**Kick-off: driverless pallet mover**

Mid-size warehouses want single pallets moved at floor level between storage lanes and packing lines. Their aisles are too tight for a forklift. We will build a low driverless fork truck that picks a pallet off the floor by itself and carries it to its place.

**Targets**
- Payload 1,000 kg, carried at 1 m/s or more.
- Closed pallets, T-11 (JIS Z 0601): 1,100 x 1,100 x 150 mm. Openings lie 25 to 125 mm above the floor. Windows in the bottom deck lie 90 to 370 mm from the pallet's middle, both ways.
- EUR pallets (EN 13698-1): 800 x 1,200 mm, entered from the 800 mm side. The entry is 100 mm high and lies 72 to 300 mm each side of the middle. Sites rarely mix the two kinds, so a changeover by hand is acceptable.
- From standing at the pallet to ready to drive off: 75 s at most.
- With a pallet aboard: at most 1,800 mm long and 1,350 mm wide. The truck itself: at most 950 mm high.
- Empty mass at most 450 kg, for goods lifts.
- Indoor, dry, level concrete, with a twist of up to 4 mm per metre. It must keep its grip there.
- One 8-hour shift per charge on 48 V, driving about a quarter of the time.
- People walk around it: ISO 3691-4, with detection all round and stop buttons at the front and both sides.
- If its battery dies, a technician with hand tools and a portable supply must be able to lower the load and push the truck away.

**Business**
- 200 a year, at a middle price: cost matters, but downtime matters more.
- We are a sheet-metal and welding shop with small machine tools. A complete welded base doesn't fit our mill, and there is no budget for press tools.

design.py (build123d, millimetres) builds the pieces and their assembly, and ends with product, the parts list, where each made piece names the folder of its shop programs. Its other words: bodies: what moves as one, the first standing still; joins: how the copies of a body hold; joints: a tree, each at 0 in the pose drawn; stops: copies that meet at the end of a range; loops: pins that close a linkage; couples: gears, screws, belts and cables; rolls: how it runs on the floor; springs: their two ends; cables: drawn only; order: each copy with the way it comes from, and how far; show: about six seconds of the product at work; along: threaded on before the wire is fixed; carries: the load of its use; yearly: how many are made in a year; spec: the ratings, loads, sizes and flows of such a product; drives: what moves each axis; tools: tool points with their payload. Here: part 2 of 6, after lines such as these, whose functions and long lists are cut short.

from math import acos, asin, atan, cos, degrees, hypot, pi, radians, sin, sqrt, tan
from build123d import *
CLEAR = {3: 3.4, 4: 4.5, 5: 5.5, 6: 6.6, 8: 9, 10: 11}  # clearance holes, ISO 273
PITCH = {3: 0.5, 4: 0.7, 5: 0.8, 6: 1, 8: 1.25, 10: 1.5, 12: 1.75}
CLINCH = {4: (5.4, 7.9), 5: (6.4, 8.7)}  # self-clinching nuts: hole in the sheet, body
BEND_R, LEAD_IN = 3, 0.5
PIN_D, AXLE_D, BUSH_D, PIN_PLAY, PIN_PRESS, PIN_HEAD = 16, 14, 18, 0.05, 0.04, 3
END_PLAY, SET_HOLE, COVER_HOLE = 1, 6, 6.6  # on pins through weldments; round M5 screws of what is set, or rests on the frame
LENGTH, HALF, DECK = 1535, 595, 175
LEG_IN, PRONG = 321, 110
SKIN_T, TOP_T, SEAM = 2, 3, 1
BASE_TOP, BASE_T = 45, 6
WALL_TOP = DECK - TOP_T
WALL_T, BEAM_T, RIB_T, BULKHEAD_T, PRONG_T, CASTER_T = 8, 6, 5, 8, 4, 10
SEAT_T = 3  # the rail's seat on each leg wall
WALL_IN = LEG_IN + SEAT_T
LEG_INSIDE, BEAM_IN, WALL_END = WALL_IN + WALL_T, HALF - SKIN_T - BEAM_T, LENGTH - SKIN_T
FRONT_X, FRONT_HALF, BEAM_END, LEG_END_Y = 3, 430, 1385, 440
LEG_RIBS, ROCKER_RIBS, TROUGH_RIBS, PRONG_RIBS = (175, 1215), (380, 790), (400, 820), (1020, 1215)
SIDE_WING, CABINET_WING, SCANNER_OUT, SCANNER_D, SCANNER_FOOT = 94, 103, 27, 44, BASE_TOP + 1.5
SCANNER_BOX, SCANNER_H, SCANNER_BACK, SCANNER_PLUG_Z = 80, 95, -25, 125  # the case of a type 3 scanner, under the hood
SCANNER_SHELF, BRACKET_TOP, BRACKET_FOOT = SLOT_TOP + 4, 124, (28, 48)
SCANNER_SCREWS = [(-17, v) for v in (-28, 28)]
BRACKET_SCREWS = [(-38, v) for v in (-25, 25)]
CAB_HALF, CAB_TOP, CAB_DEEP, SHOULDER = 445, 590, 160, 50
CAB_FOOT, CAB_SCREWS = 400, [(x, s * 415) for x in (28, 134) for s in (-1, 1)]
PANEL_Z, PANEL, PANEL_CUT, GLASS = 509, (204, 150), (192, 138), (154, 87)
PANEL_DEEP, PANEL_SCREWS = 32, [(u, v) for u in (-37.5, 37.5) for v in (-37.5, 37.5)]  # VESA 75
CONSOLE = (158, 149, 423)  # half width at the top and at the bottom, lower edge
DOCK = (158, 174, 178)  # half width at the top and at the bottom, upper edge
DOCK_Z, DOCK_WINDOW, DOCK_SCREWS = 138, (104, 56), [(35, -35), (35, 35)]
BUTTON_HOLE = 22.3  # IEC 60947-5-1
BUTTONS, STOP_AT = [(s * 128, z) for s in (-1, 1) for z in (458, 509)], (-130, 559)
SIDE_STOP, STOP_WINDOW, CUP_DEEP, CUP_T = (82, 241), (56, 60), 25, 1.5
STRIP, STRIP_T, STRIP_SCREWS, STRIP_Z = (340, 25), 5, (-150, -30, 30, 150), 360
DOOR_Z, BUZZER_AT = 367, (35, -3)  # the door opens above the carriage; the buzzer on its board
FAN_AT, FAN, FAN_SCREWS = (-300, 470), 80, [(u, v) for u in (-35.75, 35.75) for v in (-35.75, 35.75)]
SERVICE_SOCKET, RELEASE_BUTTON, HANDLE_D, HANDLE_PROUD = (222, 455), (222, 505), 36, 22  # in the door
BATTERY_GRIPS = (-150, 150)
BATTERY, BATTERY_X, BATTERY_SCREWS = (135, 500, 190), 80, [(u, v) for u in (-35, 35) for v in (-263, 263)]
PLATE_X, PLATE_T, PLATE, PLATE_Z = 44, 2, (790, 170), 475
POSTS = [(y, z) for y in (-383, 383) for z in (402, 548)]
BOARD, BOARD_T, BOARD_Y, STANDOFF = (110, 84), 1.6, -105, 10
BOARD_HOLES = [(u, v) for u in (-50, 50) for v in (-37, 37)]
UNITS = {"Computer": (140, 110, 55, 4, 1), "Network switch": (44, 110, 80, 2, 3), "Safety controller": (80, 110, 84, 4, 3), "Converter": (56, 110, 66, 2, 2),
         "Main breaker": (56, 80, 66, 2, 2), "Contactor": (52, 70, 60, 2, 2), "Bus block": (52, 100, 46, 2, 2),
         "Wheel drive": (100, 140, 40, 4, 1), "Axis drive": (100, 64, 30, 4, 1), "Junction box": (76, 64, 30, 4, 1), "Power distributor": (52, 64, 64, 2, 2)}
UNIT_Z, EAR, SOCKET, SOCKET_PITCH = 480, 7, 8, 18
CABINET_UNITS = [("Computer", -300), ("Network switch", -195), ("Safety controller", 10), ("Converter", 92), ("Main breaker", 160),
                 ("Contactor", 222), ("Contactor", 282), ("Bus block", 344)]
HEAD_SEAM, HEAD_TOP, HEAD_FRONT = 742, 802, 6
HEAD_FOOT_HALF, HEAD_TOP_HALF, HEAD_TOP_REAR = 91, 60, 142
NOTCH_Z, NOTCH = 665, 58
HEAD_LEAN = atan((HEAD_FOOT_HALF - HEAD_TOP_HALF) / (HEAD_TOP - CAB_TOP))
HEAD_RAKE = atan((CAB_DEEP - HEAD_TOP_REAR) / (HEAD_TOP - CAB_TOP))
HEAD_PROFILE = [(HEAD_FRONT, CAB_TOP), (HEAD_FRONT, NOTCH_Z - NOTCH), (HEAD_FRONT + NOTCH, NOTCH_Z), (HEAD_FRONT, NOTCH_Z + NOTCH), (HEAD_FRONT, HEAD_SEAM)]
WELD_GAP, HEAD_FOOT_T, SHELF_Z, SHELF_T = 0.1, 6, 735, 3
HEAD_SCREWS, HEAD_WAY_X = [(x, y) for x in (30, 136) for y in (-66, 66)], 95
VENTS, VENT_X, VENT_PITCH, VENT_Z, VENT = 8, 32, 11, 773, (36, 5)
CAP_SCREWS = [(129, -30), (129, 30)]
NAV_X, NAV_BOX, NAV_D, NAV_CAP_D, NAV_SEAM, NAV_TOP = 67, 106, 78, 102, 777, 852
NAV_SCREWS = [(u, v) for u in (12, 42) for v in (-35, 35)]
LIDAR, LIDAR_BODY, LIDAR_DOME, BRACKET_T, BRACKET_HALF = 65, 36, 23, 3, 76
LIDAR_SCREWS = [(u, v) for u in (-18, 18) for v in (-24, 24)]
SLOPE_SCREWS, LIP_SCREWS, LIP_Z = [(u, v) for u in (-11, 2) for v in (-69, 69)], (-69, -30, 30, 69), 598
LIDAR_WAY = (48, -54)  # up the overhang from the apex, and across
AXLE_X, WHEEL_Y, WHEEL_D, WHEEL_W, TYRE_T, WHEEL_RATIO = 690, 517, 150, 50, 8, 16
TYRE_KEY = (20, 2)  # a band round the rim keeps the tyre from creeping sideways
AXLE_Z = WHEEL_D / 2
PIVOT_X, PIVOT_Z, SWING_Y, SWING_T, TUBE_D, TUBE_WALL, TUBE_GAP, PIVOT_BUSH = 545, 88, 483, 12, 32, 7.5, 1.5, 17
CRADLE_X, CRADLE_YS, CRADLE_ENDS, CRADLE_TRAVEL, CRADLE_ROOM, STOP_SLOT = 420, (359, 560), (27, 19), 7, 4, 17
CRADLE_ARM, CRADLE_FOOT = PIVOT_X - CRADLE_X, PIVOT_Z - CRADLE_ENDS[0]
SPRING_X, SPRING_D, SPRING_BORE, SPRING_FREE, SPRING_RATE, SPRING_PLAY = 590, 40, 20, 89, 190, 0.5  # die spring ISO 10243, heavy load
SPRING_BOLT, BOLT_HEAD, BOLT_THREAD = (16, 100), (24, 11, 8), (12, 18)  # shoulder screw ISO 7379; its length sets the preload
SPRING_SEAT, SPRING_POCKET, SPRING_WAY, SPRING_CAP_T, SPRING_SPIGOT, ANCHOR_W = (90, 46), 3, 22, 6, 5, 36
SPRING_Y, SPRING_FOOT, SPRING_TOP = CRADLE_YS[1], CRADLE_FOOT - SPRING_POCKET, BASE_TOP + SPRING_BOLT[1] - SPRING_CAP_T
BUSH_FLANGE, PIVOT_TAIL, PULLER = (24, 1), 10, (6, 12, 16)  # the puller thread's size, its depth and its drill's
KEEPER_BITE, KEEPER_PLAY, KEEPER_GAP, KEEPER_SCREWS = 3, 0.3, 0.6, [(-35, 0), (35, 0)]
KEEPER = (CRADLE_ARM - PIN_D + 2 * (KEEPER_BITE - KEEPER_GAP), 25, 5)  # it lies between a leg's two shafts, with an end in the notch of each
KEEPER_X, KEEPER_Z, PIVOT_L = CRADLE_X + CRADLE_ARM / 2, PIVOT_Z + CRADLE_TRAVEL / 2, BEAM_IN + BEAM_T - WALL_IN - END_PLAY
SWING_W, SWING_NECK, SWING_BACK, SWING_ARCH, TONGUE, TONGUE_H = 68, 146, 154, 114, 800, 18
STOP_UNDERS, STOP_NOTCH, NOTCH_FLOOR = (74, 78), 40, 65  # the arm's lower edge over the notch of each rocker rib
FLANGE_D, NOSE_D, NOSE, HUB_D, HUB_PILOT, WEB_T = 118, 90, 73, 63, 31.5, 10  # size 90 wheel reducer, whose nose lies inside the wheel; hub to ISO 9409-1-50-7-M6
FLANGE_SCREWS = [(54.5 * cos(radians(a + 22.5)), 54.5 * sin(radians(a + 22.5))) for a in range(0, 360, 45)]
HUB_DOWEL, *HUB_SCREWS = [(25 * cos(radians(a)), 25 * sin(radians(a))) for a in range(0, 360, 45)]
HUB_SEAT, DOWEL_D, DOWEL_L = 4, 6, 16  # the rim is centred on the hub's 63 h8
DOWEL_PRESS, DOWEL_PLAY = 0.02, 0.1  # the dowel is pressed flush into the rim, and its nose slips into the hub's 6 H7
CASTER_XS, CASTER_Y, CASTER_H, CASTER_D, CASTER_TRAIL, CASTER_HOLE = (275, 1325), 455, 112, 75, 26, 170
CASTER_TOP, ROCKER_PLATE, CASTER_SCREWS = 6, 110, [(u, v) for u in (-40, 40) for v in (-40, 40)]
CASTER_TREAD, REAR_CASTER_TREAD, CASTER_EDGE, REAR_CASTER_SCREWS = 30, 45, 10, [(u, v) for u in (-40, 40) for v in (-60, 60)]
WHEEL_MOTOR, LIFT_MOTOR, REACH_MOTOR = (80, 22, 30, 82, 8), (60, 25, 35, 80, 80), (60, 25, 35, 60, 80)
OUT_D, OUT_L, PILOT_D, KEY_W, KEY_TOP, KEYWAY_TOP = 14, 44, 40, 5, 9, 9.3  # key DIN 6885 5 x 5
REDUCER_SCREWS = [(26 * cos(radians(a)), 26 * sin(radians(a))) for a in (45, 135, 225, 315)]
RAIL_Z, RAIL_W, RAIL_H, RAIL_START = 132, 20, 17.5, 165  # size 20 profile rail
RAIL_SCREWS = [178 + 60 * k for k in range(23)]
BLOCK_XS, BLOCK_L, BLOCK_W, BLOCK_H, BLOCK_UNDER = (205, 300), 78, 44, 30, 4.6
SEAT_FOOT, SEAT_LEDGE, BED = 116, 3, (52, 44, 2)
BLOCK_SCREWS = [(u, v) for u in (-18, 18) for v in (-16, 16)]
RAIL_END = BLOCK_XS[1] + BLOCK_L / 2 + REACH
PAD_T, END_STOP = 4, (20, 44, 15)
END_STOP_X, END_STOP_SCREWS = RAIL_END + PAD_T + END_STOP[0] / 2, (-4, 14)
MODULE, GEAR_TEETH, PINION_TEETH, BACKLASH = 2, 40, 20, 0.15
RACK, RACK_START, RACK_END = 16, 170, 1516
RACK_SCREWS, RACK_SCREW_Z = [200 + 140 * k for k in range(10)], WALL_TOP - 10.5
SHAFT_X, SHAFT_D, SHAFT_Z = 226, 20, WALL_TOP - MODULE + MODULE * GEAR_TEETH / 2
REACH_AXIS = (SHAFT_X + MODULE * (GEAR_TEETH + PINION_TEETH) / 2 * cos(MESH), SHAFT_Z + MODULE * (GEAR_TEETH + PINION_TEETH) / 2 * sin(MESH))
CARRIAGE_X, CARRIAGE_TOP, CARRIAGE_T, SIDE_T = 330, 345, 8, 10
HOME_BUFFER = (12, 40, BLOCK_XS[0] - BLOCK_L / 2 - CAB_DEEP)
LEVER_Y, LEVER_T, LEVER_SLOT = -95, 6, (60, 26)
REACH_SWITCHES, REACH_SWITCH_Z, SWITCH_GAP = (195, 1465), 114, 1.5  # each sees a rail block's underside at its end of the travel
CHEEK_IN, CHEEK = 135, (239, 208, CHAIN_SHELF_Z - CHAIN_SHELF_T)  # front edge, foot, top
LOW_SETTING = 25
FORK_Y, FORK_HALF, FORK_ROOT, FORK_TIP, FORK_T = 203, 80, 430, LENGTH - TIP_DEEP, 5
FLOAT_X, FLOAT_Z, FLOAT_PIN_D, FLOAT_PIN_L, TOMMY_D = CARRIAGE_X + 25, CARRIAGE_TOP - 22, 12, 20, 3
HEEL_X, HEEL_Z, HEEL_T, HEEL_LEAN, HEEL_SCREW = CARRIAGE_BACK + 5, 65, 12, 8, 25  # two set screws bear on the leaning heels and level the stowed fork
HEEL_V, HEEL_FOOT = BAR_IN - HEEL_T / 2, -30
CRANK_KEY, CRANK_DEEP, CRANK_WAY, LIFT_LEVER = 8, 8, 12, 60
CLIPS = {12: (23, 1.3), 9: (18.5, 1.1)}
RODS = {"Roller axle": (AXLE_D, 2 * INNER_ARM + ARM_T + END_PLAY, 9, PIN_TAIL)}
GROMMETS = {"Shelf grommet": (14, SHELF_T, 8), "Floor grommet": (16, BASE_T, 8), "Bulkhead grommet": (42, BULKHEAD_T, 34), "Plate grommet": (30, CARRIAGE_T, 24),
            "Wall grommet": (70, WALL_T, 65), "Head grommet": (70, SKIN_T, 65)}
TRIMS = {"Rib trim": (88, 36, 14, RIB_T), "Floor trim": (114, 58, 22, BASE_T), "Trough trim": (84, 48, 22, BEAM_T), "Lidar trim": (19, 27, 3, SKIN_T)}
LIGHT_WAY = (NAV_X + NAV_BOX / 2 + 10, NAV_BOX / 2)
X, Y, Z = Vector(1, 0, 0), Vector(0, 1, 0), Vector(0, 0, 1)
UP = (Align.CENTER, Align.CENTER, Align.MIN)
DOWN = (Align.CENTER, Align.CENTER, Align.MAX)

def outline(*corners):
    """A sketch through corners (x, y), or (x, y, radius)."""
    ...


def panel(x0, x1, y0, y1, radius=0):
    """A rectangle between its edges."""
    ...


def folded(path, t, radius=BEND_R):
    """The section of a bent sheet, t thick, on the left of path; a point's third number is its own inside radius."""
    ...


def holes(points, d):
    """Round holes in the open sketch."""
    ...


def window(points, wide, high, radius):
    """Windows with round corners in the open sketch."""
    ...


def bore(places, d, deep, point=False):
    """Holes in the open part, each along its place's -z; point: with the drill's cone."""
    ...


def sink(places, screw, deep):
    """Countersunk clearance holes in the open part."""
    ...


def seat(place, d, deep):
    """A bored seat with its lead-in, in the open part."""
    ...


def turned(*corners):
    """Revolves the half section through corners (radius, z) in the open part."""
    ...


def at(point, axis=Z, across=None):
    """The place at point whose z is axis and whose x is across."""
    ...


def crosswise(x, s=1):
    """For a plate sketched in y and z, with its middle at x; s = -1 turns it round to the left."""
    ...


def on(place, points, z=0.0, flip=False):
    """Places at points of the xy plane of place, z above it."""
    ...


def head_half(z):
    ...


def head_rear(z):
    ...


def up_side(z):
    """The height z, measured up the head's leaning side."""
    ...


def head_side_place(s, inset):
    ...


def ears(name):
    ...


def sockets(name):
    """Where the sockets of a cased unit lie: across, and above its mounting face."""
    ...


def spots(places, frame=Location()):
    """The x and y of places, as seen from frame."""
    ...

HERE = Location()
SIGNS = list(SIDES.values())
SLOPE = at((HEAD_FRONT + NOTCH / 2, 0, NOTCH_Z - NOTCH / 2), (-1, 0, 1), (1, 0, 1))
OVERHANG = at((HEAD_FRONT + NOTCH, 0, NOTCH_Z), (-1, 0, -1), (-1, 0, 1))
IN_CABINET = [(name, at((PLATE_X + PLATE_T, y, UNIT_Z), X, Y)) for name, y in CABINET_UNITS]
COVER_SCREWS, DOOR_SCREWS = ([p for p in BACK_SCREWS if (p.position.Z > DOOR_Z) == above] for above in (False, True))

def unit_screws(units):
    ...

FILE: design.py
def scanner_bracket(start, end):
    """The diagonal wall of a corner slot, from start to end along y, with a foot behind it and a shelf on which the scanner's case stands."""
    (narrow, wide), half = BRACKET_FOOT, SCANNER_BOX / 2
    with BuildPart() as part:
        with BuildSketch(Plane.XZ.offset(-end)):
            add(folded([(-narrow, BASE_TOP), (0, BASE_TOP), (0, BRACKET_TOP)], TOP_T))
        extrude(amount=end - start)
        with BuildSketch(Plane.YZ):
            add(panel(-half - TOP_T, half + TOP_T, SCANNER_SHELF - BEND_R - 2 * TOP_T, DECK))
        extrude(amount=-wide, mode=Mode.SUBTRACT)
        with BuildSketch(Plane.XZ):
            add(folded([(-wide, BASE_TOP), (0, BASE_TOP), (0, SCANNER_SHELF), (SCANNER_BACK, SCANNER_SHELF)], TOP_T))
        extrude(amount=half, both=True)
        bore(on(HERE, SCANNER_SCREWS, SCANNER_SHELF), CLEAR[4], TOP_T)
        bore(on(HERE, SCANNER_SCREWS, BASE_TOP + TOP_T), 8, TOP_T)  # for the driver
        bore(on(HERE, BRACKET_SCREWS, BASE_TOP + TOP_T), CLEAR[6], TOP_T)
    return part.part


def make_left_front_bracket():
    return scanner_bracket(-CABINET_WING, SIDE_WING)


def make_right_front_bracket():
    with BuildPart() as part:
        add(mirror(make_left_front_bracket(), Plane.XZ, mode=Mode.PRIVATE))
    return part.part


def make_left_rear_bracket():
    return scanner_bracket(-SIDE_WING, SCANNER_BOX / 2)


def make_right_rear_bracket():
    with BuildPart() as part:
        add(mirror(make_left_rear_bracket(), Plane.XZ, mode=Mode.PRIVATE))
    return part.part


def make_corner_scanner():
    """Upside down: its case stands on the bracket's shelf, and its optics hang in the slot."""
    half = SCANNER_BOX / 2
    with BuildPart() as part:
        with BuildSketch(Plane.XY.offset(SCANNER_SHELF)):
            add(panel(SCANNER_BACK, SCANNER_BACK + half, -half, half))
            with Locations((SCANNER_BACK + half, 0)):
                Circle(half)
        extrude(amount=SCANNER_FOOT + SCANNER_H - SCANNER_SHELF)
        with Locations((SCANNER_OUT, 0, SCANNER_FOOT)):
            Cone(SCANNER_D / 2 - 1, SCANNER_D / 2, SCANNER_SHELF - SCANNER_FOOT, align=UP)
        fillet(part.edges().group_by(Axis.Z)[0], 2)
        bore(on(HERE, SCANNER_SCREWS, SCANNER_SHELF, flip=True), 4, 10)
        with Locations(at((SCANNER_BACK, 0, SCANNER_PLUG_Z), -X)):
            Cylinder(5, 4, align=UP)
    return part.part


# ---------------------------------------------------------------- cabinet

def cabinet_outline(inset, foot):
    wide, top, cut = CAB_HALF - inset, CAB_TOP - inset, SHOULDER - inset * tan(radians(22.5))
    half = [(wide, foot), (wide, top - cut, 5), (wide - cut, top, 5)]
    return outline(*half, *[(-y, z, *r) for y, z, *r in half[::-1]])


def make_cabinet_face():
    with BuildPart() as part:
        with BuildSketch():
            add(cabinet_outline(0, BASE_TOP + SEAM))
            window([(0, PANEL_Z)], *PANEL_CUT, 1)
            window([(0, DOCK_Z)], DOCK_WINDOW[0] - 6, DOCK_WINDOW[1] - 6, 2)
            holes([*BUTTONS, STOP_AT], BUTTON_HOLE)
        extrude(amount=SKIN_T / 2, both=True)
    return part.part


def make_cabinet_wrap():
    half = [(CAB_FOOT, WALL_TOP), (CAB_HALF, WALL_TOP), (CAB_HALF, CAB_TOP - SHOULDER), (CAB_HALF - SHOULDER, CAB_TOP)]
    with BuildPart() as part:
        with BuildSketch(Plane.YZ.offset(SKIN_T)):
            add(folded([*half, *[(-y, z) for y, z in half[::-1]]], SKIN_T))
        extrude(amount=CAB_DEEP - SKIN_T)
        with BuildSketch(Plane.XZ):
            with Locations(SIDE_STOP):
                RectangleRounded(*STOP_WINDOW, 3)
        extrude(amount=CAB_HALF, both=True, mode=Mode.SUBTRACT)
        bore(on(HERE, CAB_SCREWS, WALL_TOP + SKIN_T) + on(HERE, HEAD_SCREWS, CAB_TOP), CLEAR[6], SKIN_T)
        bore([Pos(HEAD_WAY_X, 0, CAB_TOP)], GROMMETS["Head grommet"][0], SKIN_T)
    return part.part


def make_battery_cover():
    wide = CAB_HALF - SKIN_T - SEAM
    with BuildPart() as part:
        with BuildSketch():
            add(panel(-wide, wide, DECK + 3, DOOR_Z - SEAM, 2))
            holes(spots(COVER_SCREWS, crosswise(0)), CLEAR[5])
        extrude(amount=SKIN_T / 2, both=True)
    return part.part


def make_service_door():
    with BuildPart() as part:
        with BuildSketch():
            add(cabinet_outline(SKIN_T + SEAM, DOOR_Z))
            holes(spots(DOOR_SCREWS, crosswise(0)), CLEAR[5])
            holes([SERVICE_SOCKET, RELEASE_BUTTON], BUTTON_HOLE)
            holes([(dict(CABINET_UNITS)["Main breaker"], UNIT_Z)], HANDLE_D + 4)
            with Locations((BOARD_Y + BUZZER_AT[0], UNIT_Z + BUZZER_AT[1])), GridLocations(0, 9, 1, 5):
                SlotOverall(40, 5, mode=Mode.SUBTRACT)
            holes([(FAN_AT[0] + u, FAN_AT[1] + v) for u, v in FAN_SCREWS], CLEAR[4])
            for s in SIGNS:
                with Locations((s * FAN_AT[0], FAN_AT[1])), GridLocations(0, 9, 1, 7):
                    SlotOverall(58, 5, mode=Mode.SUBTRACT)
        extrude(amount=SKIN_T / 2, both=True)
    return part.part


def make_back_strip():
    with BuildPart() as part:
        with BuildSketch():
            Rectangle(*STRIP)
            holes([(u, 0) for u in STRIP_SCREWS], 5)
        extrude(amount=STRIP_T / 2, both=True)
    return part.part


def make_stop_cup():
    """A folded box behind the window in the cabinet's side; its floor lies on z = 0."""
    halves, corner = [v / 2 + CUP_T + 1.5 for v in STOP_WINDOW], 2 * CUP_T + 1
    with BuildPart() as part:
        for plane, half, other in ((Plane.XZ, *halves), (Plane.YZ, *halves[::-1])):
            with BuildSketch(plane):
                add(folded([(-half, CUP_DEEP), (-half, 0), (half, 0), (half, CUP_DEEP)], CUP_T, CUP_T))
            extrude(amount=other - corner, both=True)
        bore([Pos(0, 0, CUP_T)], BUTTON_HOLE, CUP_T)
    return part.part


def make_plate_post():
    high = PLATE_X - SKIN_T
    with BuildPart() as part:
        turned((0, 0), (6, 0), (6, high - 0.5), (5.5, high), (0, high))
        bore([Pos(0, 0, high)], 6, 13)
        bore([Pos(0, 0, high)], 5, 17, point=True)
    return part.part


def make_console():
    top, bottom, foot = CONSOLE
    with BuildPart() as part:
        with BuildSketch():
            add(outline((-bottom, foot, 10), (bottom, foot, 10), (top, CAB_TOP, 2), (-top, CAB_TOP, 2)))
            window([(0, PANEL_Z)], *PANEL_CUT, 1)
            holes([*BUTTONS, STOP_AT], BUTTON_HOLE)
        extrude(amount=SKIN_T / 2, both=True)
    return part.part


def make_dock_panel():
    top, bottom, high = DOCK
    with BuildPart() as part:
        with BuildSketch():
            add(outline((-bottom, BASE_TOP + 4, 2), (bottom, BASE_TOP + 4, 2), (top, high, 10), (-top, high, 10)))
            window([(0, DOCK_Z)], *DOCK_WINDOW, 3)
        extrude(amount=SKIN_T / 2, both=True)
    return part.part


def make_charge_socket():
    """Its mouth lies on z = 0 and looks along +z."""
    wide, high = DOCK_WINDOW
    with BuildPart() as part:
        Box(wide, high, 60, align=DOWN)
        with BuildSketch():
            Rectangle(wide - 8, high - 8)
        with BuildSketch(Plane.XY.offset(-22)):
            Rectangle(wide - 44, high - 26)
        loft(mode=Mode.SUBTRACT)
        bore([at((y, high / 2, FRONT_X - x), Y) for x, y in DOCK_SCREWS], 5, 12)
    return part.part


def make_charge_contact():
    with BuildPart() as part:
        Box(16, 20, 3, align=UP)
    return part.part


def make_touch_panel():
    """The bezel's back lies on z = 0."""
    with BuildPart() as part:
        with BuildSketch():
            RectangleRounded(*PANEL, 4)
        extrude(amount=6)
        chamfer(part.edges().group_by(Axis.Z)[-1], 1.5)
        with Locations(*[(0, s * 57, 6) for s in SIGNS]):
            Box(PANEL[0], 1.5, 1, align=DOWN, mode=Mode.SUBTRACT)
        with Locations((0, 0, 6)):
            Box(*GLASS, 2, align=DOWN, mode=Mode.SUBTRACT)
        Box(PANEL_CUT[0] - 1.5, PANEL_CUT[1] - 1.5, PANEL_DEEP + SKIN_T, align=DOWN)
        bore(on(HERE, PANEL_SCREWS, -PANEL_DEEP - SKIN_T, flip=True), 4, 9)
    return part.part


def make_touch_glass():
    with BuildPart() as part:
        Box(*GLASS, 1.5, align=UP)
    return part.part


def make_panel_clamp():
    wide, high = PANEL[0] / 2, PANEL_DEEP
    with BuildPart() as part:
        with BuildSketch(Plane.XZ):
            add(folded([(-wide, high), (-wide, 0), (wide, 0), (wide, high)], SKIN_T))
        extrude(amount=48, both=True)
        bore(on(HERE, PANEL_SCREWS, SKIN_T), CLEAR[4], SKIN_T)
    return part.part


def make_push_button():
    with BuildPart() as part:
        turned((0, -34), (10, -34), (10, -16), (11, -16), (11, 0), (13.5, 0), (13.5, 1.5), (11.5, 3.5), (9, 3.5), (9, 2), (8.5, 2), (8.5, 4, 1), (0, 4))
    return part.part


def make_service_socket():
    with BuildPart() as part:
        turned((0, -34), (10, -34), (10, -16), (11, -16), (11, 0), (13.5, 0), (13.5, 2), (8, 2), (8, -12), (0, -12))
        with Locations((0, 0, -12)), GridLocations(7, 0, 2, 1):
            Cylinder(1.25, 9, align=UP)
    return part.part


def make_isolator_handle():
    """It stands on the breaker and reaches through the door; a padlock goes through its grip."""
    door = CAB_DEEP - PLATE_X - PLATE_T - UNITS["Main breaker"][2]
    with BuildPart() as part:
        turned((0, 0), (6, 0), (6, door - 6), (HANDLE_D / 2, door - 6), (HANDLE_D / 2, door + 4, 1), (0, door + 4))
        with BuildSketch(Plane.XY.offset(door)):
            SlotOverall(HANDLE_D - 4, 10, rotation=90)
        extrude(amount=HANDLE_PROUD)
        bore([at((5, 0, door + 13), X)], 7, 10)
    return part.part


def make_stop_button():
    with BuildPart() as part:
        turned((0, -38), (10, -38), (10, -16), (11, -16), (11, 0), (14, 0), (14, 5), (12, 7), (0, 7))
    return part.part


def make_stop_knob():
    with BuildPart() as part:
        turned((0, 7), (10, 7), (10, 13), (16, 15), (16, 24, 3), (0, 26))
    return part.part


def make_stop_disc():
    with BuildPart() as part:
        with BuildSketch():
            Circle(27)
            holes([(0, 0)], BUTTON_HOLE)
        extrude(amount=1)
    return part.part


def make_button_nut():
    with BuildPart() as part:
        with BuildSketch():
            RegularPolygon(12.5, 6, major_radius=False)
            holes([(0, 0)], 22)
        extrude(amount=4)
    return part.part


def make_electronics_plate():
    with BuildPart() as part:
        with BuildSketch():
            with Locations((0, PLATE_Z)):
                RectangleRounded(*PLATE, 5)
            holes(POSTS, CLEAR[6])
            holes(spots(unit_screws(IN_CABINET), crosswise(0)), CLINCH[4][0])
            holes([(BOARD_Y + u, UNIT_Z + v) for u, v in BOARD_HOLES], 4.2)
        extrude(amount=PLATE_T / 2, both=True)
    return part.part


def make_io_board():
    with BuildPart() as part:
        with BuildSketch():
            Rectangle(*BOARD)
            holes(BOARD_HOLES, 3.2)
        extrude(amount=BOARD_T)
    return part.part


def make_battery():
    deep, wide, high = BATTERY
    with BuildPart() as part:
        Box(deep, wide, high, align=UP)
        fillet(part.edges().filter_by(Axis.Z), 6)
        Box(deep - 30, wide + 50, 3, align=UP)
        bore(on(HERE, BATTERY_SCREWS, 3), CLEAR[6], 3)
        with Locations(*[at((0, s * wide / 2, high - 60), Y * s) for s in SIGNS]):
            Box(36, 24, 14, align=UP)
        with Locations(*[at((deep / 2, y, high - 50), X) for y in BATTERY_GRIPS]):
            Box(100, 56, 24, align=DOWN, mode=Mode.SUBTRACT)
            Box(110, 14, 8)
    return part.part


def make_fan():
    with BuildPart() as part:
        with BuildSketch():
            RectangleRounded(FAN, FAN, 4)
            holes([(0, 0)], FAN - 4)
            Circle(16)
            with PolarLocations(FAN / 4 + 4, 7):
                Rectangle(FAN / 2 - 10, 3)
            holes(FAN_SCREWS, CLEAR[4])
        extrude(amount=25)
    return part.part


def cased_unit(name, fins=0):
    """A bought unit in its case, on z = 0, with two ears, and keyed sockets at both ends."""
    wide, high, deep, _, _ = UNITS[name]
    with BuildPart() as part:
        Box(wide, high, deep, align=UP)
        chamfer(part.edges().group_by(Axis.Z)[-1], 1.5)
        Box(min(wide, 40), high + 4 * EAR, 2, align=UP)
        bore(on(HERE, ears(name), 2), CLEAR[4], 2)
        with Locations(*[(u, 0, z) for u, z in sockets(name)]):
            Box(9 if deep < 35 else 12, high + 2 * SOCKET, 12)
        with Locations(*[(0, s * (high / 2 + SOCKET / 2), 2) for s in SIGNS]):
            Box(9, SOCKET, deep, align=UP, mode=Mode.SUBTRACT)
        if fins:
            with Locations((0, 0, deep)), GridLocations((wide - 12) / fins, 0, fins, 1):
                Box((wide - 12) / fins / 2, high, 4, align=DOWN, mode=Mode.SUBTRACT)
    return part.part


def make_computer():
    return cased_unit("Computer", fins=12)


def make_network_switch():
    return cased_unit("Network switch")


def make_safety_controller():
    return cased_unit("Safety controller")


def make_converter():
    return cased_unit("Converter", fins=5)


def make_main_breaker():
    return cased_unit("Main breaker")


def make_contactor():
    return cased_unit("Contactor")


def make_bus_block():
    return cased_unit("Bus block")


def make_wheel_drive():
    return cased_unit("Wheel drive", fins=8)


def make_axis_drive():
    return cased_unit("Axis drive", fins=8)


def make_junction_box():
    return cased_unit("Junction box")


def make_power_distributor():
    return cased_unit("Power distributor")


# ---------------------------------------------------------------- head

def between_head_sides():
    """Trims the open part to the room between the head's leaning sides."""
    inside = [(head_half(z) - SKIN_T / cos(HEAD_LEAN) - WELD_GAP, z) for z in (CAB_TOP, HEAD_TOP)]
    with BuildSketch(Plane.YZ) as room:
        add(outline(*inside, *[(-y, z) for y, z in inside[::-1]]))
    extrude(room.sketch, CAB_DEEP, mode=Mode.INTERSECT)


def make_head_side():
    corners = [*HEAD_PROFILE, (head_rear(HEAD_SEAM), HEAD_SEAM), (CAB_DEEP, CAB_TOP)]
    with BuildPart() as part:
        with BuildSketch():
            add(outline(*[(x, max(up_side(z), SKIN_T * tan(HEAD_LEAN))) for x, z in corners]))
            SlotArc(CenterArc((44, up_side(657)), 34, -35, 68, mode=Mode.PRIVATE), 7, mode=Mode.SUBTRACT)
        extrude(amount=SKIN_T / 2, both=True)
    return part.part


def make_head_front():
    with BuildPart() as part:
        with BuildSketch(Plane.XZ):
            add(folded(HEAD_PROFILE[::-1], SKIN_T, SKIN_T))
        extrude(amount=HEAD_FOOT_HALF, both=True)
        between_head_sides()
        bore(on(SLOPE, SLOPE_SCREWS) + [at((HEAD_FRONT, y, LIP_Z), -X) for y in LIP_SCREWS], CLINCH[4][0], SKIN_T)
        with BuildSketch(Plane(OVERHANG)):
            with Locations(LIDAR_WAY):
                RectangleRounded(*TRIMS["Lidar trim"][:3])
        extrude(amount=-SKIN_T, mode=Mode.SUBTRACT)
    return part.part


def make_head_back():
    top = HEAD_TOP - SKIN_T
    with BuildPart() as part:
        with BuildSketch(Plane.XZ):
            add(folded([(CAB_DEEP, CAB_TOP + WELD_GAP), (head_rear(top), top), (CAP_SCREWS[0][0] - 7, top)], SKIN_T, SKIN_T))
        extrude(amount=HEAD_FOOT_HALF, both=True)
        between_head_sides()
        with Locations(*[(0, s * 2 * (HEAD_TOP_HALF - 6), top - 7) for s in SIGNS]):
            Box(2 * CAB_DEEP, 2 * (HEAD_TOP_HALF - 6), 10, align=UP, mode=Mode.SUBTRACT)
        bore(on(HERE, CAP_SCREWS, top), CLINCH[4][0], SKIN_T)
    return part.part


def head_deck(top, front):
    """The outline of a level plate inside the head."""
    wide = head_half(top) - SKIN_T - WELD_GAP
    return panel(front, head_rear(top) - SKIN_T - WELD_GAP, -wide, wide)


def make_head_foot():
    with BuildPart() as part:
        with BuildSketch():
            add(head_deck(CAB_TOP + HEAD_FOOT_T, HEAD_FRONT + SKIN_T + 5))
            window([(HEAD_WAY_X, 0)], 84, 104, 15)
            holes(HEAD_SCREWS, 6)
        extrude(amount=HEAD_FOOT_T)
    return part.part

def make_head_shelf():
    with BuildPart() as part:
        with BuildSketch():
            add(head_deck(SHELF_Z, HEAD_FRONT + SKIN_T))
            holes([(NAV_X + u, v) for u, v in NAV_SCREWS], CLEAR[5])
            holes([(HEAD_WAY_X, 0)], 30)
            holes([LIGHT_WAY], GROMMETS["Shelf grommet"][0])
        extrude(amount=SHELF_T)
    return part.part


def make_head_cap():
    foot = HEAD_SEAM + 0.8
    with BuildPart() as part:
        with BuildSketch(Plane.YZ.offset(HEAD_FRONT)):
            add(folded([(head_half(foot), foot), (HEAD_TOP_HALF, HEAD_TOP), (-HEAD_TOP_HALF, HEAD_TOP), (-head_half(foot), foot)], SKIN_T, SKIN_T))
        extrude(amount=CAB_DEEP)
        split(bisect_by=Plane((CAB_DEEP, 0, CAB_TOP), z_dir=(cos(HEAD_RAKE), 0, sin(HEAD_RAKE))), keep=Keep.BOTTOM)
        with BuildSketch(Plane.XY.offset(HEAD_TOP)):
            SlotCenterToCenter(2 * NAV_X, NAV_D + 3)
        extrude(amount=-SKIN_T, mode=Mode.SUBTRACT)
        for s in SIGNS:
            with BuildSketch(Plane(head_side_place(s, 0))):
                with Locations(*[(VENT_X + k * VENT_PITCH, up_side(VENT_Z)) for k in range(VENTS)]):
                    SlotOverall(*VENT, rotation=66)
            extrude(amount=SKIN_T + 1, both=True, mode=Mode.SUBTRACT)
        bore(on(HERE, CAP_SCREWS, HEAD_TOP), CLEAR[4], SKIN_T)
    return part.part


def make_lidar_bracket():
    with BuildPart() as part:
        with BuildSketch(Plane.XZ):
            add(folded([(HEAD_FRONT, CAB_TOP + SEAM), (HEAD_FRONT, NOTCH_Z - NOTCH), (HEAD_FRONT + NOTCH - 6, NOTCH_Z - 6)], BRACKET_T, 2 * SKIN_T))
        extrude(amount=BRACKET_HALF, both=True)
        bore(on(SLOPE, SLOPE_SCREWS, BRACKET_T) + [at((HEAD_FRONT - BRACKET_T, y, LIP_Z), -X) for y in LIP_SCREWS], CLEAR[4], BRACKET_T)
        sink(on(SLOPE, LIDAR_SCREWS, flip=True), 3, BRACKET_T)
    return part.part


def make_lidar():
    with BuildPart() as part:
        with BuildSketch():
            RectangleRounded(LIDAR, LIDAR, 7)
        extrude(amount=LIDAR_BODY)
        chamfer(part.edges().group_by(Axis.Z)[-1], 4)
        for turn in (0, 90, 180, 270):
            with Locations(Rot(0, 0, turn) * Pos(LIDAR / 2, 0, 8)), GridLocations(0, 6, 1, 9):
                Box(7, 3, LIDAR_BODY, align=UP, mode=Mode.SUBTRACT)
        with Locations(at((0, 4 - LIDAR / 2, 14), -Y)):
            Cylinder(6, 10, align=UP)
        bore(on(HERE, LIDAR_SCREWS, flip=True), 3, 7)
    return part.part


def make_lidar_dome():
    with BuildPart() as part:
        Sphere(LIDAR_DOME, arc_size1=0, align=UP)
    return part.part


def make_navigation_scanner():
    with BuildPart() as part:
        with BuildSketch():
            RectangleRounded(NAV_BOX, NAV_BOX, 10)
        extrude(amount=HEAD_TOP - SHELF_Z - 4)
        with BuildSketch(Plane.XY.offset(NAV_SEAM - SHELF_Z)):
            Rectangle(NAV_BOX, NAV_BOX)
            RectangleRounded(NAV_BOX - 2 * SEAM, NAV_BOX - 2 * SEAM, 10 - SEAM, mode=Mode.SUBTRACT)
        extrude(amount=SEAM, both=True, mode=Mode.SUBTRACT)
        bore(on(HERE, NAV_SCREWS, flip=True), 5, 10)
    return part.part


def make_scanner_window():
    with BuildPart() as part:
        Cone(NAV_D / 2, NAV_D / 2 - 3, NAV_TOP - HEAD_TOP, align=UP)
    return part.part


def make_scanner_lid():
    with BuildPart() as part:
        turned((0, 0), (NAV_CAP_D / 2, 0), (NAV_CAP_D / 2, 2), (NAV_D / 2, 4), (0, 4))
    return part.part


def make_head_light():
    with BuildPart() as part:
        with BuildSketch(Plane.XZ):
            add(outline((SKIN_T + 0.3, 0), (7.7, 0), (7.7, 18), (-1, 18, 2), (-1, 8, 2), (SKIN_T + 0.3, 8)))
        extrude(amount=56, both=True)
    return part.part


# ---------------------------------------------------------------- servo gear motors, along z, the mounting face on z = 0

def stations(motor):
    """Where the encoder, brake, motor and reducer begin."""
    return [-sum(motor[k:]) for k in range(1, 5)]


def motor_section(frame, z0, z1, cavity):
    with BuildSketch(Plane.XY.offset(z0)) as section:
        Rectangle(frame, frame)
        chamfer(section.vertices(), frame / 8)
        holes([(0, 0)], cavity)
    extrude(section.sketch, z1 - z0)


def servo_encoder(motor):
    rear, brake, _, _ = stations(motor)
    with BuildPart() as part:
        motor_section(motor[0] - 4, rear, brake, 12.1)
        with Locations((0, 0, rear)):
            Cylinder(8, 4, align=UP)
        with Locations((0, motor[0] / 2, (rear + brake) / 2)):
            Box(14, 12, 14)
    return part.part


def servo_brake(motor):
    _, brake, stator, _ = stations(motor)
    with BuildPart() as part:
        motor_section(motor[0], brake, stator, 12.1)
        bore([Pos(0, 0, stator - 10)], motor[0] - 18, 5)
    return part.part


def servo_stator(motor):
    _, _, stator, reducer = stations(motor)
    with BuildPart() as part:
        motor_section(motor[0], stator, reducer, 12.1)
        bore([Pos(0, 0, reducer - 10)], motor[0] / 2 + 1, motor[3] - 20)
        with Locations((0, motor[0] / 2, stator + 12)):
            Box(18, 14, 18)
    return part.part


def servo_rotor(motor, sun=-12.5):
    """Shaft with brake disc, magnets and sun pinion."""
    rear, _, stator, reducer = stations(motor)
    disc, magnets = motor[0] / 2 - 10, motor[0] / 4
    with BuildPart() as part:
        turned((0, rear + 6), (6, rear + 6), (6, stator - 14.8), (disc, stator - 14.8), (disc, stator - 10.2), (6, stator - 10.2), (6, stator + 10.2),
               (magnets, stator + 10.2), (magnets, reducer - 10.2), (6, reducer - 10.2), (6, sun), (0, sun))
    return part.part


def shaft_reducer(motor):
    reducer = stations(motor)[3]
    with BuildPart() as part:
        motor_section(motor[0], reducer, reducer + 22, 12.1)
        turned((6.05, reducer + 22), (30, reducer + 22), (30, -1), (29, 0), (PILOT_D / 2 - 0.02, 0), (PILOT_D / 2 - 0.02, 3), (8.55, 3), (8.55, -4), (19, -4), (19, -12.2), (6.05, -12.2))
        bore(on(HERE, REDUCER_SCREWS), 5, 11)
    return part.part


def shaft_output():
    with BuildPart() as part:
        turned((0, -12), (18.8, -12), (18.8, -4.2), (8.5, -4.2), (8.5, 4), (OUT_D / 2 - 0.01, 4), (OUT_D / 2 - 0.01, OUT_L - 0.5), (OUT_D / 2 - 0.5, OUT_L), (0, OUT_L))
        with Locations((KEY_TOP / 2, 0, 12)):
            Box(KEY_TOP, KEY_W - 0.04, OUT_L - 13, align=UP)
    return part.part


PLANETS = (NOSE - 54, NOSE - 22)  # where the wheel reducer's planet carrier lies


def make_wheel_encoder():
    return servo_encoder(WHEEL_MOTOR)


def make_wheel_brake():
    return servo_brake(WHEEL_MOTOR)


def make_wheel_motor():
    return servo_stator(WHEEL_MOTOR)


def make_wheel_rotor():
    return servo_rotor(WHEEL_MOTOR, PLANETS[0] - 0.5)


def make_wheel_reducer():
    reducer, nose = stations(WHEEL_MOTOR)[3], NOSE_D / 2 - 0.02
    with BuildPart() as part:
        turned((6.05, reducer), (FLANGE_D / 2, reducer), (FLANGE_D / 2, 0), (nose, 0), (nose, NOSE - 1), (nose - 1, NOSE),
               (HUB_D / 2 + 0.05, NOSE), (HUB_D / 2 + 0.05, PLANETS[1]), (37, PLANETS[1]), (37, PLANETS[0] - 0.2), (6.05, PLANETS[0] - 0.2))
        bore(on(HERE, FLANGE_SCREWS), CLEAR[5], 8)
    return part.part


def make_wheel_hub():
    face, rear, front = NOSE + 8, PLANETS[0], PLANETS[1] - 0.2
    with BuildPart() as part:
        turned((0, rear), (36.8, rear), (36.8, front), (HUB_D / 2 - 0.02, front), (HUB_D / 2 - 0.02, face), (HUB_PILOT / 2, face), (HUB_PILOT / 2, face - 6), (0, face - 6))
        bore(on(HERE, HUB_SCREWS, face), 6, 13)
        bore(on(HERE, [HUB_DOWEL], face), DOWEL_D, DOWEL_L / 2)
    return part.part


def make_lift_encoder():
    return servo_encoder(LIFT_MOTOR)


def make_lift_brake():
    return servo_brake(LIFT_MOTOR)


def make_lift_lever():
    """The lift brake's hand release, in the open between the carriage and the pallet. It is drawn at rest"""
    _, _, stator, _ = stations(LIFT_MOTOR)
    case, root = -LIFT_MOTOR[0] / 2, stator - 10
    with BuildPart() as part:
        with BuildSketch(Plane.YZ):
            half = [(case, 8), (case - 10, 8, 2), (case - 10, 3), (case - LIFT_LEVER, 3, 2)]
            add(outline(*[(y, root + z, *r) for y, z, *r in half], *[(y, root - z, *r) for y, z, *r in half[::-1]]))
        extrude(amount=6, both=True)
    return part.part


def make_lift_motor():
    return servo_stator(LIFT_MOTOR)


def make_lift_rotor():
    return servo_rotor(LIFT_MOTOR)


def make_lift_reducer():
    return shaft_reducer(LIFT_MOTOR)


def make_lift_output():
    return shaft_output()


def make_reach_encoder():
    return servo_encoder(REACH_MOTOR)


def make_reach_brake():
    return servo_brake(REACH_MOTOR)


def make_brake_lever():
    """The reach brake's hand release: held over, it lets the carriage be pushed out by hand, clear of the battery. It is drawn at rest"""
    _, brake, stator, _ = stations(REACH_MOTOR)
    root, tip, top = (brake + stator) / 2, LEVER_Y - CHEEK_IN, REACH_AXIS[1] - CARRIAGE_TOP
    with BuildPart() as part:
        with BuildSketch(Plane.YZ.offset(-REACH_MOTOR[0] / 2)):
            add(outline((8, root + 8, 4), (-8, root + 8, 4), (-8, tip + 5, 5), (top, tip + 5, 3), (top, tip - 5, 3), (8, tip - 5, 12)))
        extrude(amount=-LEVER_T)
    return part.part


def make_reach_motor():
    return servo_stator(REACH_MOTOR)


def make_reach_rotor():
    return servo_rotor(REACH_MOTOR)


def make_reach_reducer():
    return shaft_reducer(REACH_MOTOR)


def make_reach_output():
    return shaft_output()


# ---------------------------------------------------------------- wheels and suspension

RIM_D, RIM_BORE, RIM_CONE = WHEEL_D - 2 * TYRE_T, 118, 11
WEB_Z = SWING_Y - SWING_T / 2 + NOSE + 8 - (WHEEL_Y - WHEEL_W / 2)
RIM_FACE = [(RIM_D / 2 + dr, (WHEEL_W + s * (TYRE_KEY[0] - 2 * dr)) / 2) for s in SIGNS for dr in (0, TYRE_KEY[1])[::-s]]
TUBE_L, CRADLE_TUBE_L, BUSH_SEAT = CRADLE_YS[1] - CRADLE_YS[0] - SWING_T - 2 * TUBE_GAP, BEAM_IN - LEG_INSIDE - 2 * TUBE_GAP, PIVOT_BUSH + 0.5
RIM_INSIDE = [(RIM_BORE / 2 + 1, 0), (RIM_BORE / 2, 1), (RIM_BORE / 2, WHEEL_W), (RIM_BORE / 2 - RIM_CONE, WEB_Z - HUB_SEAT), (HUB_D / 2 + LEAD_IN, WEB_Z - HUB_SEAT),
              (HUB_D / 2, WEB_Z - HUB_SEAT + LEAD_IN), (HUB_D / 2, WEB_Z), (HUB_PILOT / 2, WEB_Z)]


def make_wheel_rim():
    """A bell over the reducer's nose."""
    r, web = RIM_D / 2, WEB_Z + WEB_T
    with BuildPart() as part:
        turned((r, 0), *RIM_FACE, (r, WHEEL_W), (r - RIM_CONE, web), (HUB_PILOT / 2, web), *RIM_INSIDE[::-1])
        bore(on(HERE, HUB_SCREWS, web), CLEAR[6], WEB_T)
        seat(Pos(*HUB_DOWEL, web), DOWEL_D, WEB_T)
    return part.part


DOWEL_NOSE = DOWEL_L - WEB_T + LEAD_IN
DOWEL = [((DOWEL_D - DOWEL_PLAY) / 2 - LEAD_IN, 0), ((DOWEL_D - DOWEL_PLAY) / 2, 2 * LEAD_IN), ((DOWEL_D - DOWEL_PLAY) / 2, DOWEL_NOSE),
         ((DOWEL_D + DOWEL_PRESS) / 2, DOWEL_NOSE + LEAD_IN), ((DOWEL_D + DOWEL_PRESS) / 2, DOWEL_L)]


def make_hub_dowel():
    """A stepped pin that clocks the wheel on its hub, nose at z = 0."""
    with BuildPart() as part:
        turned((0, 0), *DOWEL, (0, DOWEL_L))
    return part.part


def make_tyre():
    with BuildPart() as part:
        turned((RIM_D / 2, 0), (WHEEL_D / 2 - 0.6, 0, 3), (WHEEL_D / 2, WHEEL_W / 2 - 2.5), (WHEEL_D / 2, WHEEL_W / 2 + 2.5), (WHEEL_D / 2 - 0.6, WHEEL_W, 3), (RIM_D / 2, WHEEL_W),
               *RIM_FACE[::-1])
    return part.part


def make_swing_arm():
    """Sketched in x and z; its nose lies on the caster's plate, and it arches over the cradle's tube."""
    nose, heel, seat_z = CASTER_XS[0] - ROCKER_PLATE / 2 + 8, CASTER_XS[0] + ROCKER_PLATE / 2, CASTER_H + CASTER_T
    (front, rear), arch = STOP_UNDERS, TUBE_D / 2 + CRADLE_ROOM
    with BuildPart() as part:
        with BuildSketch():
            add(outline((nose, seat_z), (heel, seat_z), (heel, CASTER_H), (ROCKER_RIBS[0] - 15, front, 10), (ROCKER_RIBS[0] + 30, front), (PIVOT_X, PIVOT_Z - SWING_W / 2),
                        (AXLE_X, PIVOT_Z - SWING_W / 2), (AXLE_X, rear), (TONGUE, rear, 3), (TONGUE, rear + TONGUE_H, 3), (AXLE_X, PIVOT_Z + SWING_W / 2),
                        (PIVOT_X, PIVOT_Z + SWING_W / 2), (CRADLE_X + arch, SWING_BACK, 40), (heel, SWING_NECK, 40), (nose, seat_z + 10, 3)))
            with Locations((AXLE_X, AXLE_Z)):
                Circle(FLANGE_D / 2 + 5)
            add(panel(PIVOT_X, TONGUE, 0, AXLE_Z - FLANGE_D / 2), mode=Mode.SUBTRACT)
            with Locations((CRADLE_X, 0)):
                SlotOverall(2 * SWING_ARCH, 2 * arch, 90, mode=Mode.SUBTRACT)
            holes([(PIVOT_X, PIVOT_Z)], TUBE_D + 0.3)
            holes([(AXLE_X + u, AXLE_Z + v) for u, v in FLANGE_SCREWS], 5)
        extrude(amount=SWING_T / 2, both=True)
        for s in SIGNS:
            seat(at((AXLE_X, AXLE_Z, s * SWING_T / 2), Z * s), NOSE_D, SWING_T)
    return part.part


def bushed_tube(long):
    r, inner = BUSH_D / 2, TUBE_D / 2 - TUBE_WALL
    end = [(inner, BUSH_SEAT), (r, BUSH_SEAT), (r, 0.5), (r + 0.5, 0), (TUBE_D / 2, 0)]
    with BuildPart() as part:
        turned(*end, *[(x, long - z) for x, z in end[::-1]])
    return part.part


def make_pivot_tube():
    return bushed_tube(TUBE_L)


def make_cradle_tube():
    return bushed_tube(CRADLE_TUBE_L)


def make_cradle_cheek():
    """From the cradle's tube, at the origin, to the rocker's shaft."""
    front, rear = CRADLE_ENDS
    with BuildPart() as part:
        with BuildSketch():
            add(panel(0, CRADLE_ARM + rear, -front, front))
            Circle(front)
            holes([(0, 0)], TUBE_D + 0.3)
        extrude(amount=SWING_T / 2, both=True)
        seat(Pos(CRADLE_ARM, 0, SWING_T / 2), BUSH_D, SWING_T)
    return part.part


def make_spring_seat():
    """Welded under the cradle's outer cheek; the spring stands in its pocket, at the origin."""
    long, wide = SPRING_SEAT
    with BuildPart() as part:
        with BuildSketch():
            add(panel(-long, 0, -wide / 2, wide / 2))
            Circle(wide / 2)
            holes([(0, 0)], SPRING_WAY)
        extrude(amount=-SWING_T)
        bore([HERE], SPRING_D + SPRING_PLAY, SPRING_POCKET)
        chamfer(part.faces().sort_by(Axis.Z)[-1].inner_wires()[0].edges(), LEAD_IN)
    return part.part


def make_spring_anchor():
    """Welded under the base plate, it leads the spring bolt's pull to both walls of the leg."""
    with BuildPart() as part:
        with BuildSketch():
            add(panel(-ANCHOR_W / 2, ANCHOR_W / 2, LEG_INSIDE - WALL_T / 2 - SPRING_Y, ANCHOR_W / 2, 3))
            holes([(0, 0)], BOLT_THREAD[0])
        extrude(amount=-SWING_T)
    return part.part


def make_wheel_spring():
    with BuildPart() as part:
        Cylinder(SPRING_D / 2, SPRING_TOP - SPRING_FOOT, align=UP)
        Hole(SPRING_BORE / 2)
    return part.part


SPIGOT_R, SPRING_CAP_BORE = (SPRING_BORE - SPRING_PLAY) / 2, SPRING_BOLT[0] + SPRING_PLAY
SPRING_CAP = [(SPIGOT_R - LEAD_IN, -SPRING_SPIGOT), (SPIGOT_R, LEAD_IN - SPRING_SPIGOT), (SPIGOT_R, 0), (SPRING_D / 2 - LEAD_IN, 0), (SPRING_D / 2, LEAD_IN), (SPRING_D / 2, SPRING_CAP_T)]


def make_spring_cap():
    """It bears on the spring at z = 0, and centres it by its spigot."""
    with BuildPart() as part:
        turned((0, -SPRING_SPIGOT), *SPRING_CAP, (0, SPRING_CAP_T))
        seat(Pos(0, 0, SPRING_CAP_T), SPRING_CAP_BORE, SPRING_CAP_T + SPRING_SPIGOT)
    return part.part


def make_spring_bolt():
    """Its shoulder stands on z = 0."""
    (d, long), (head, high, key), (thread, deep) = SPRING_BOLT, BOLT_HEAD, BOLT_THREAD
    with BuildPart() as part:
        turned((0, -deep), (thread / 2 - 1, -deep), (thread / 2, 1 - deep), (thread / 2, 0), (d / 2, 0), (d / 2, long), (head / 2, long), (head / 2, long + high, 1), (0, long + high))
        hex_socket(long + high, key, high / 2)
    return part.part


def groove(z, clip, r):
    """The corners of an E-clip's groove that starts at z."""
    wide = CLIPS[clip][1] + 0.05
    return [(r, z), (clip / 2, z), (clip / 2, z + wide), (r, z + wide)]


def rod_grooves(name):
    """Where the two grooves of a rod start; its middle lies at z = 0."""
    _, room, clip, _ = RODS[name]
    return -room / 2 - CLIPS[clip][1] - 0.05, room / 2


def clipped_rod(name):
    d, room, clip, tail = RODS[name]
    r, end = (d - PIN_PLAY) / 2, room / 2 + tail
    with BuildPart() as part:
        turned((0, -end), (r - 0.7, -end), (r, 0.7 - end), *[c for z in rod_grooves(name) for c in groove(z, clip, r)], (r, end - 0.7), (r - 0.7, end), (0, end))
    return part.part


def make_pivot_shaft():
    """Along z from the leg wall's face in the fork's slot, with the keeper's notch toward +x."""
    r, (thread, tapped_to, drilled_to) = (PIN_D - PIN_PLAY) / 2, PULLER
    with BuildPart() as part:
        turned((0, -PIVOT_TAIL), (r - 0.7, -PIVOT_TAIL), (r, 0.7 - PIVOT_TAIL), (r, PIVOT_L - 0.7), (r - 0.7, PIVOT_L), (0, PIVOT_L))
        with Locations((PIN_D / 2, 0, 0)):
            Box(2 * KEEPER_BITE, PIN_D, KEEPER[2] + KEEPER_PLAY, align=DOWN, mode=Mode.SUBTRACT)
        bore([Pos(0, 0, PIVOT_L)], thread, tapped_to)
        bore([Pos(0, 0, PIVOT_L)], thread - PITCH[thread], drilled_to, point=True)
    return part.part


def make_pivot_keeper():
    with BuildPart() as part:
        with BuildSketch():
            RectangleRounded(*KEEPER[:2], 2)
            holes(KEEPER_SCREWS, CLEAR[8])
        extrude(amount=KEEPER[2])
    return part.part


def make_pivot_bush():
    """Its flange lies under z = 0, and takes the rocker's side thrust."""
    d, t = BUSH_FLANGE
    with BuildPart() as part:
        turned((PIN_D / 2, -t), (d / 2, -t), (d / 2, 0), (BUSH_D / 2, 0), (BUSH_D / 2, PIVOT_BUSH - t), (PIN_D / 2, PIVOT_BUSH - t))
    return part.part


CASTER_AXLES = [at((CASTER_TRAIL, 0, CASTER_D / 2), Y * s) for s in SIGNS]


def caster_top(screws):
    with BuildPart() as part:
        with BuildSketch(Plane.XY.offset(CASTER_H)):
            RectangleRounded(*(2 * (v + CASTER_EDGE) for v in screws[-1]), CASTER_EDGE)
            holes(screws, CLEAR[8])
        extrude(amount=-CASTER_TOP)
        turned((0, CASTER_H - CASTER_TOP), (20, CASTER_H - CASTER_TOP), (20, 88), (26, 88), (26, 84), (0, 84))
    return part.part


def caster_fork(tread):
    top = CASTER_H - CASTER_TOP - 0.1
    with BuildPart() as part:
        turned((20.05, top), (38, top), (38, 79), (0, 79), (0, 83.8), (26.2, 83.8), (26.2, 88.1), (20.05, 88.1))
        with BuildSketch(Plane.XZ):
            add(outline((-30, 79), (CASTER_TRAIL - 4, 14, 14), (CASTER_TRAIL + 22, 26, 14), (34, 79)))
        extrude(amount=7, both=True)
        with Locations(*CASTER_AXLES):
            Cylinder(7.5, tread, align=UP)
        with Locations(*[p * Pos(0, 0, tread) for p in CASTER_AXLES]):
            Cylinder(11, 5, align=UP)
    return part.part


def caster_wheel(tread):
    """One of a caster's two wheels; they turn separately, so that it swivels under load without scrubbing."""
    r, face, hub = CASTER_D / 2, tread + 7, tread - 0.2
    with BuildPart() as part:
        turned((7.55, 7.3), (r, 7.3, 3), (r, face, 3), (12, face), (12, hub), (7.55, hub))
    return part.part


def make_caster_top():
    return caster_top(CASTER_SCREWS)


def make_caster_fork():
    return caster_fork(CASTER_TREAD)


def make_caster_wheels():
    return caster_wheel(CASTER_TREAD)


def make_rear_caster_top():
    return caster_top(REAR_CASTER_SCREWS)


def make_rear_caster_fork():
    return caster_fork(REAR_CASTER_TREAD)


def make_rear_caster_wheels():
    return caster_wheel(REAR_CASTER_TREAD)


# ---------------------------------------------------------------- reach

def make_rail():
    """It stands on z = 0."""
    w = RAIL_W / 2
    half = [(w, 0), (w, 4), (w - 2.5, 6.5), (w - 2.5, 10), (w, 12.5), (w, RAIL_H - 1.5), (w - 1.5, RAIL_H)]
    with BuildPart() as part:
        with BuildSketch(Plane.YZ.offset(RAIL_START)):
            add(outline(*half, *[(-y, z) for y, z in half[::-1]]))
        extrude(amount=RAIL_END - RAIL_START)
        with Locations(*[(x, 0, RAIL_H) for x in RAIL_SCREWS]):
            CounterBoreHole(3, 4.75, 8.5)
    return part.part


def make_rail_block():
    w = RAIL_W / 2 + 0.03
    half = [(w, BLOCK_UNDER), (w - 2.5, 7), (w - 2.5, 9.9), (w, 12.4), (w, RAIL_H + 0.03)]
    with BuildPart() as part:
        with BuildSketch(Plane.YZ):
            add(panel(-BLOCK_W / 2, BLOCK_W / 2, BLOCK_UNDER, BLOCK_H, 1.5))
            add(outline(*half, *[(-y, z) for y, z in half[::-1]]), mode=Mode.SUBTRACT)
        extrude(amount=BLOCK_L / 2, both=True)
        bore(on(HERE, BLOCK_SCREWS, BLOCK_H), 5, 8)
    return part.part


def make_right_seat():
    """The cast seat of the rail, the rack and the end stop; the rail stands on its shoulder."""
    with BuildPart() as part:
        with BuildSketch(Plane.XZ.offset(-LEG_IN)):
            add(panel(RAIL_START, WALL_END, SEAT_FOOT, WALL_TOP))
            holes([*((x, RAIL_Z) for x in RAIL_SCREWS), *((END_STOP_X, RAIL_Z + v) for v in END_STOP_SCREWS), *((x, RACK_SCREW_Z) for x in RACK_SCREWS)], SET_HOLE)
        extrude(amount=-SEAT_T)
        with BuildSketch(Plane.XZ.offset(-LEG_IN)):
            add(panel(RAIL_START, RAIL_END, SEAT_FOOT, RAIL_Z - RAIL_W / 2))
        extrude(amount=SEAT_LEDGE)
        bore([at((x, WALL_IN, REACH_SWITCH_Z), Y) for x in REACH_SWITCHES], 13, SEAT_T + SEAT_LEDGE)
    return part.part


def make_left_seat():
    with BuildPart() as part:
        add(mirror(make_right_seat(), Plane.XZ, mode=Mode.PRIVATE))
    return part.part


def make_block_bed():
    with BuildPart() as part:
        with BuildSketch():
            RectangleRounded(*BED[:2], 2)
            holes(BLOCK_SCREWS, CLEAR[5])
        extrude(amount=BED[2])
    return part.part


def make_end_stop():
    with BuildPart() as part:
        with BuildSketch():
            Rectangle(*END_STOP[:2])
            holes([(0, v) for v in END_STOP_SCREWS], CLEAR[5])
        extrude(amount=END_STOP[2])
    return part.part


def make_end_pad():
    with BuildPart() as part:
        Box(END_STOP[1], END_STOP[2], PAD_T, align=UP)
    return part.part


def make_home_buffer():
    with BuildPart() as part:
        Box(*HOME_BUFFER, align=UP)
    return part.part


RACK_GAPS = [SHAFT_X + k * pi * MODULE for k in range(-8, 205)]


def make_rack():
    """Sketched in x and z; a gap lies under the cross shaft."""
    pitch_line, slope = WALL_TOP - MODULE, tan(radians(20))
    gap = [((pi * MODULE + BACKLASH) / 4 + dz * slope, pitch_line + dz) for dz in (MODULE, -1.25 * MODULE)]
    teeth = [(x + way * half, z) for x in RACK_GAPS for way, flank in ((-1, gap), (1, gap[::-1])) for half, z in flank]
    with BuildPart() as part:
        with BuildSketch():
            Polygon((RACK_END, WALL_TOP), *teeth[::-1], (RACK_START, WALL_TOP), (RACK_START, WALL_TOP - RACK), (RACK_END, WALL_TOP - RACK), align=None)
        extrude(amount=RACK / 2, both=True)
        bore([Pos(x, RACK_SCREW_Z, RACK / 2) for x in RACK_SCREWS], 5, RACK)
    return part.part


HEEL_SCREWS = [(s * FORK_Y + t * HEEL_V, HEEL_Z) for s in SIGNS for t in SIGNS]
FLOAT_HOLES = [(FLOAT_X, FLOAT_Z - drop) for drop in (0, LOW_SETTING)]
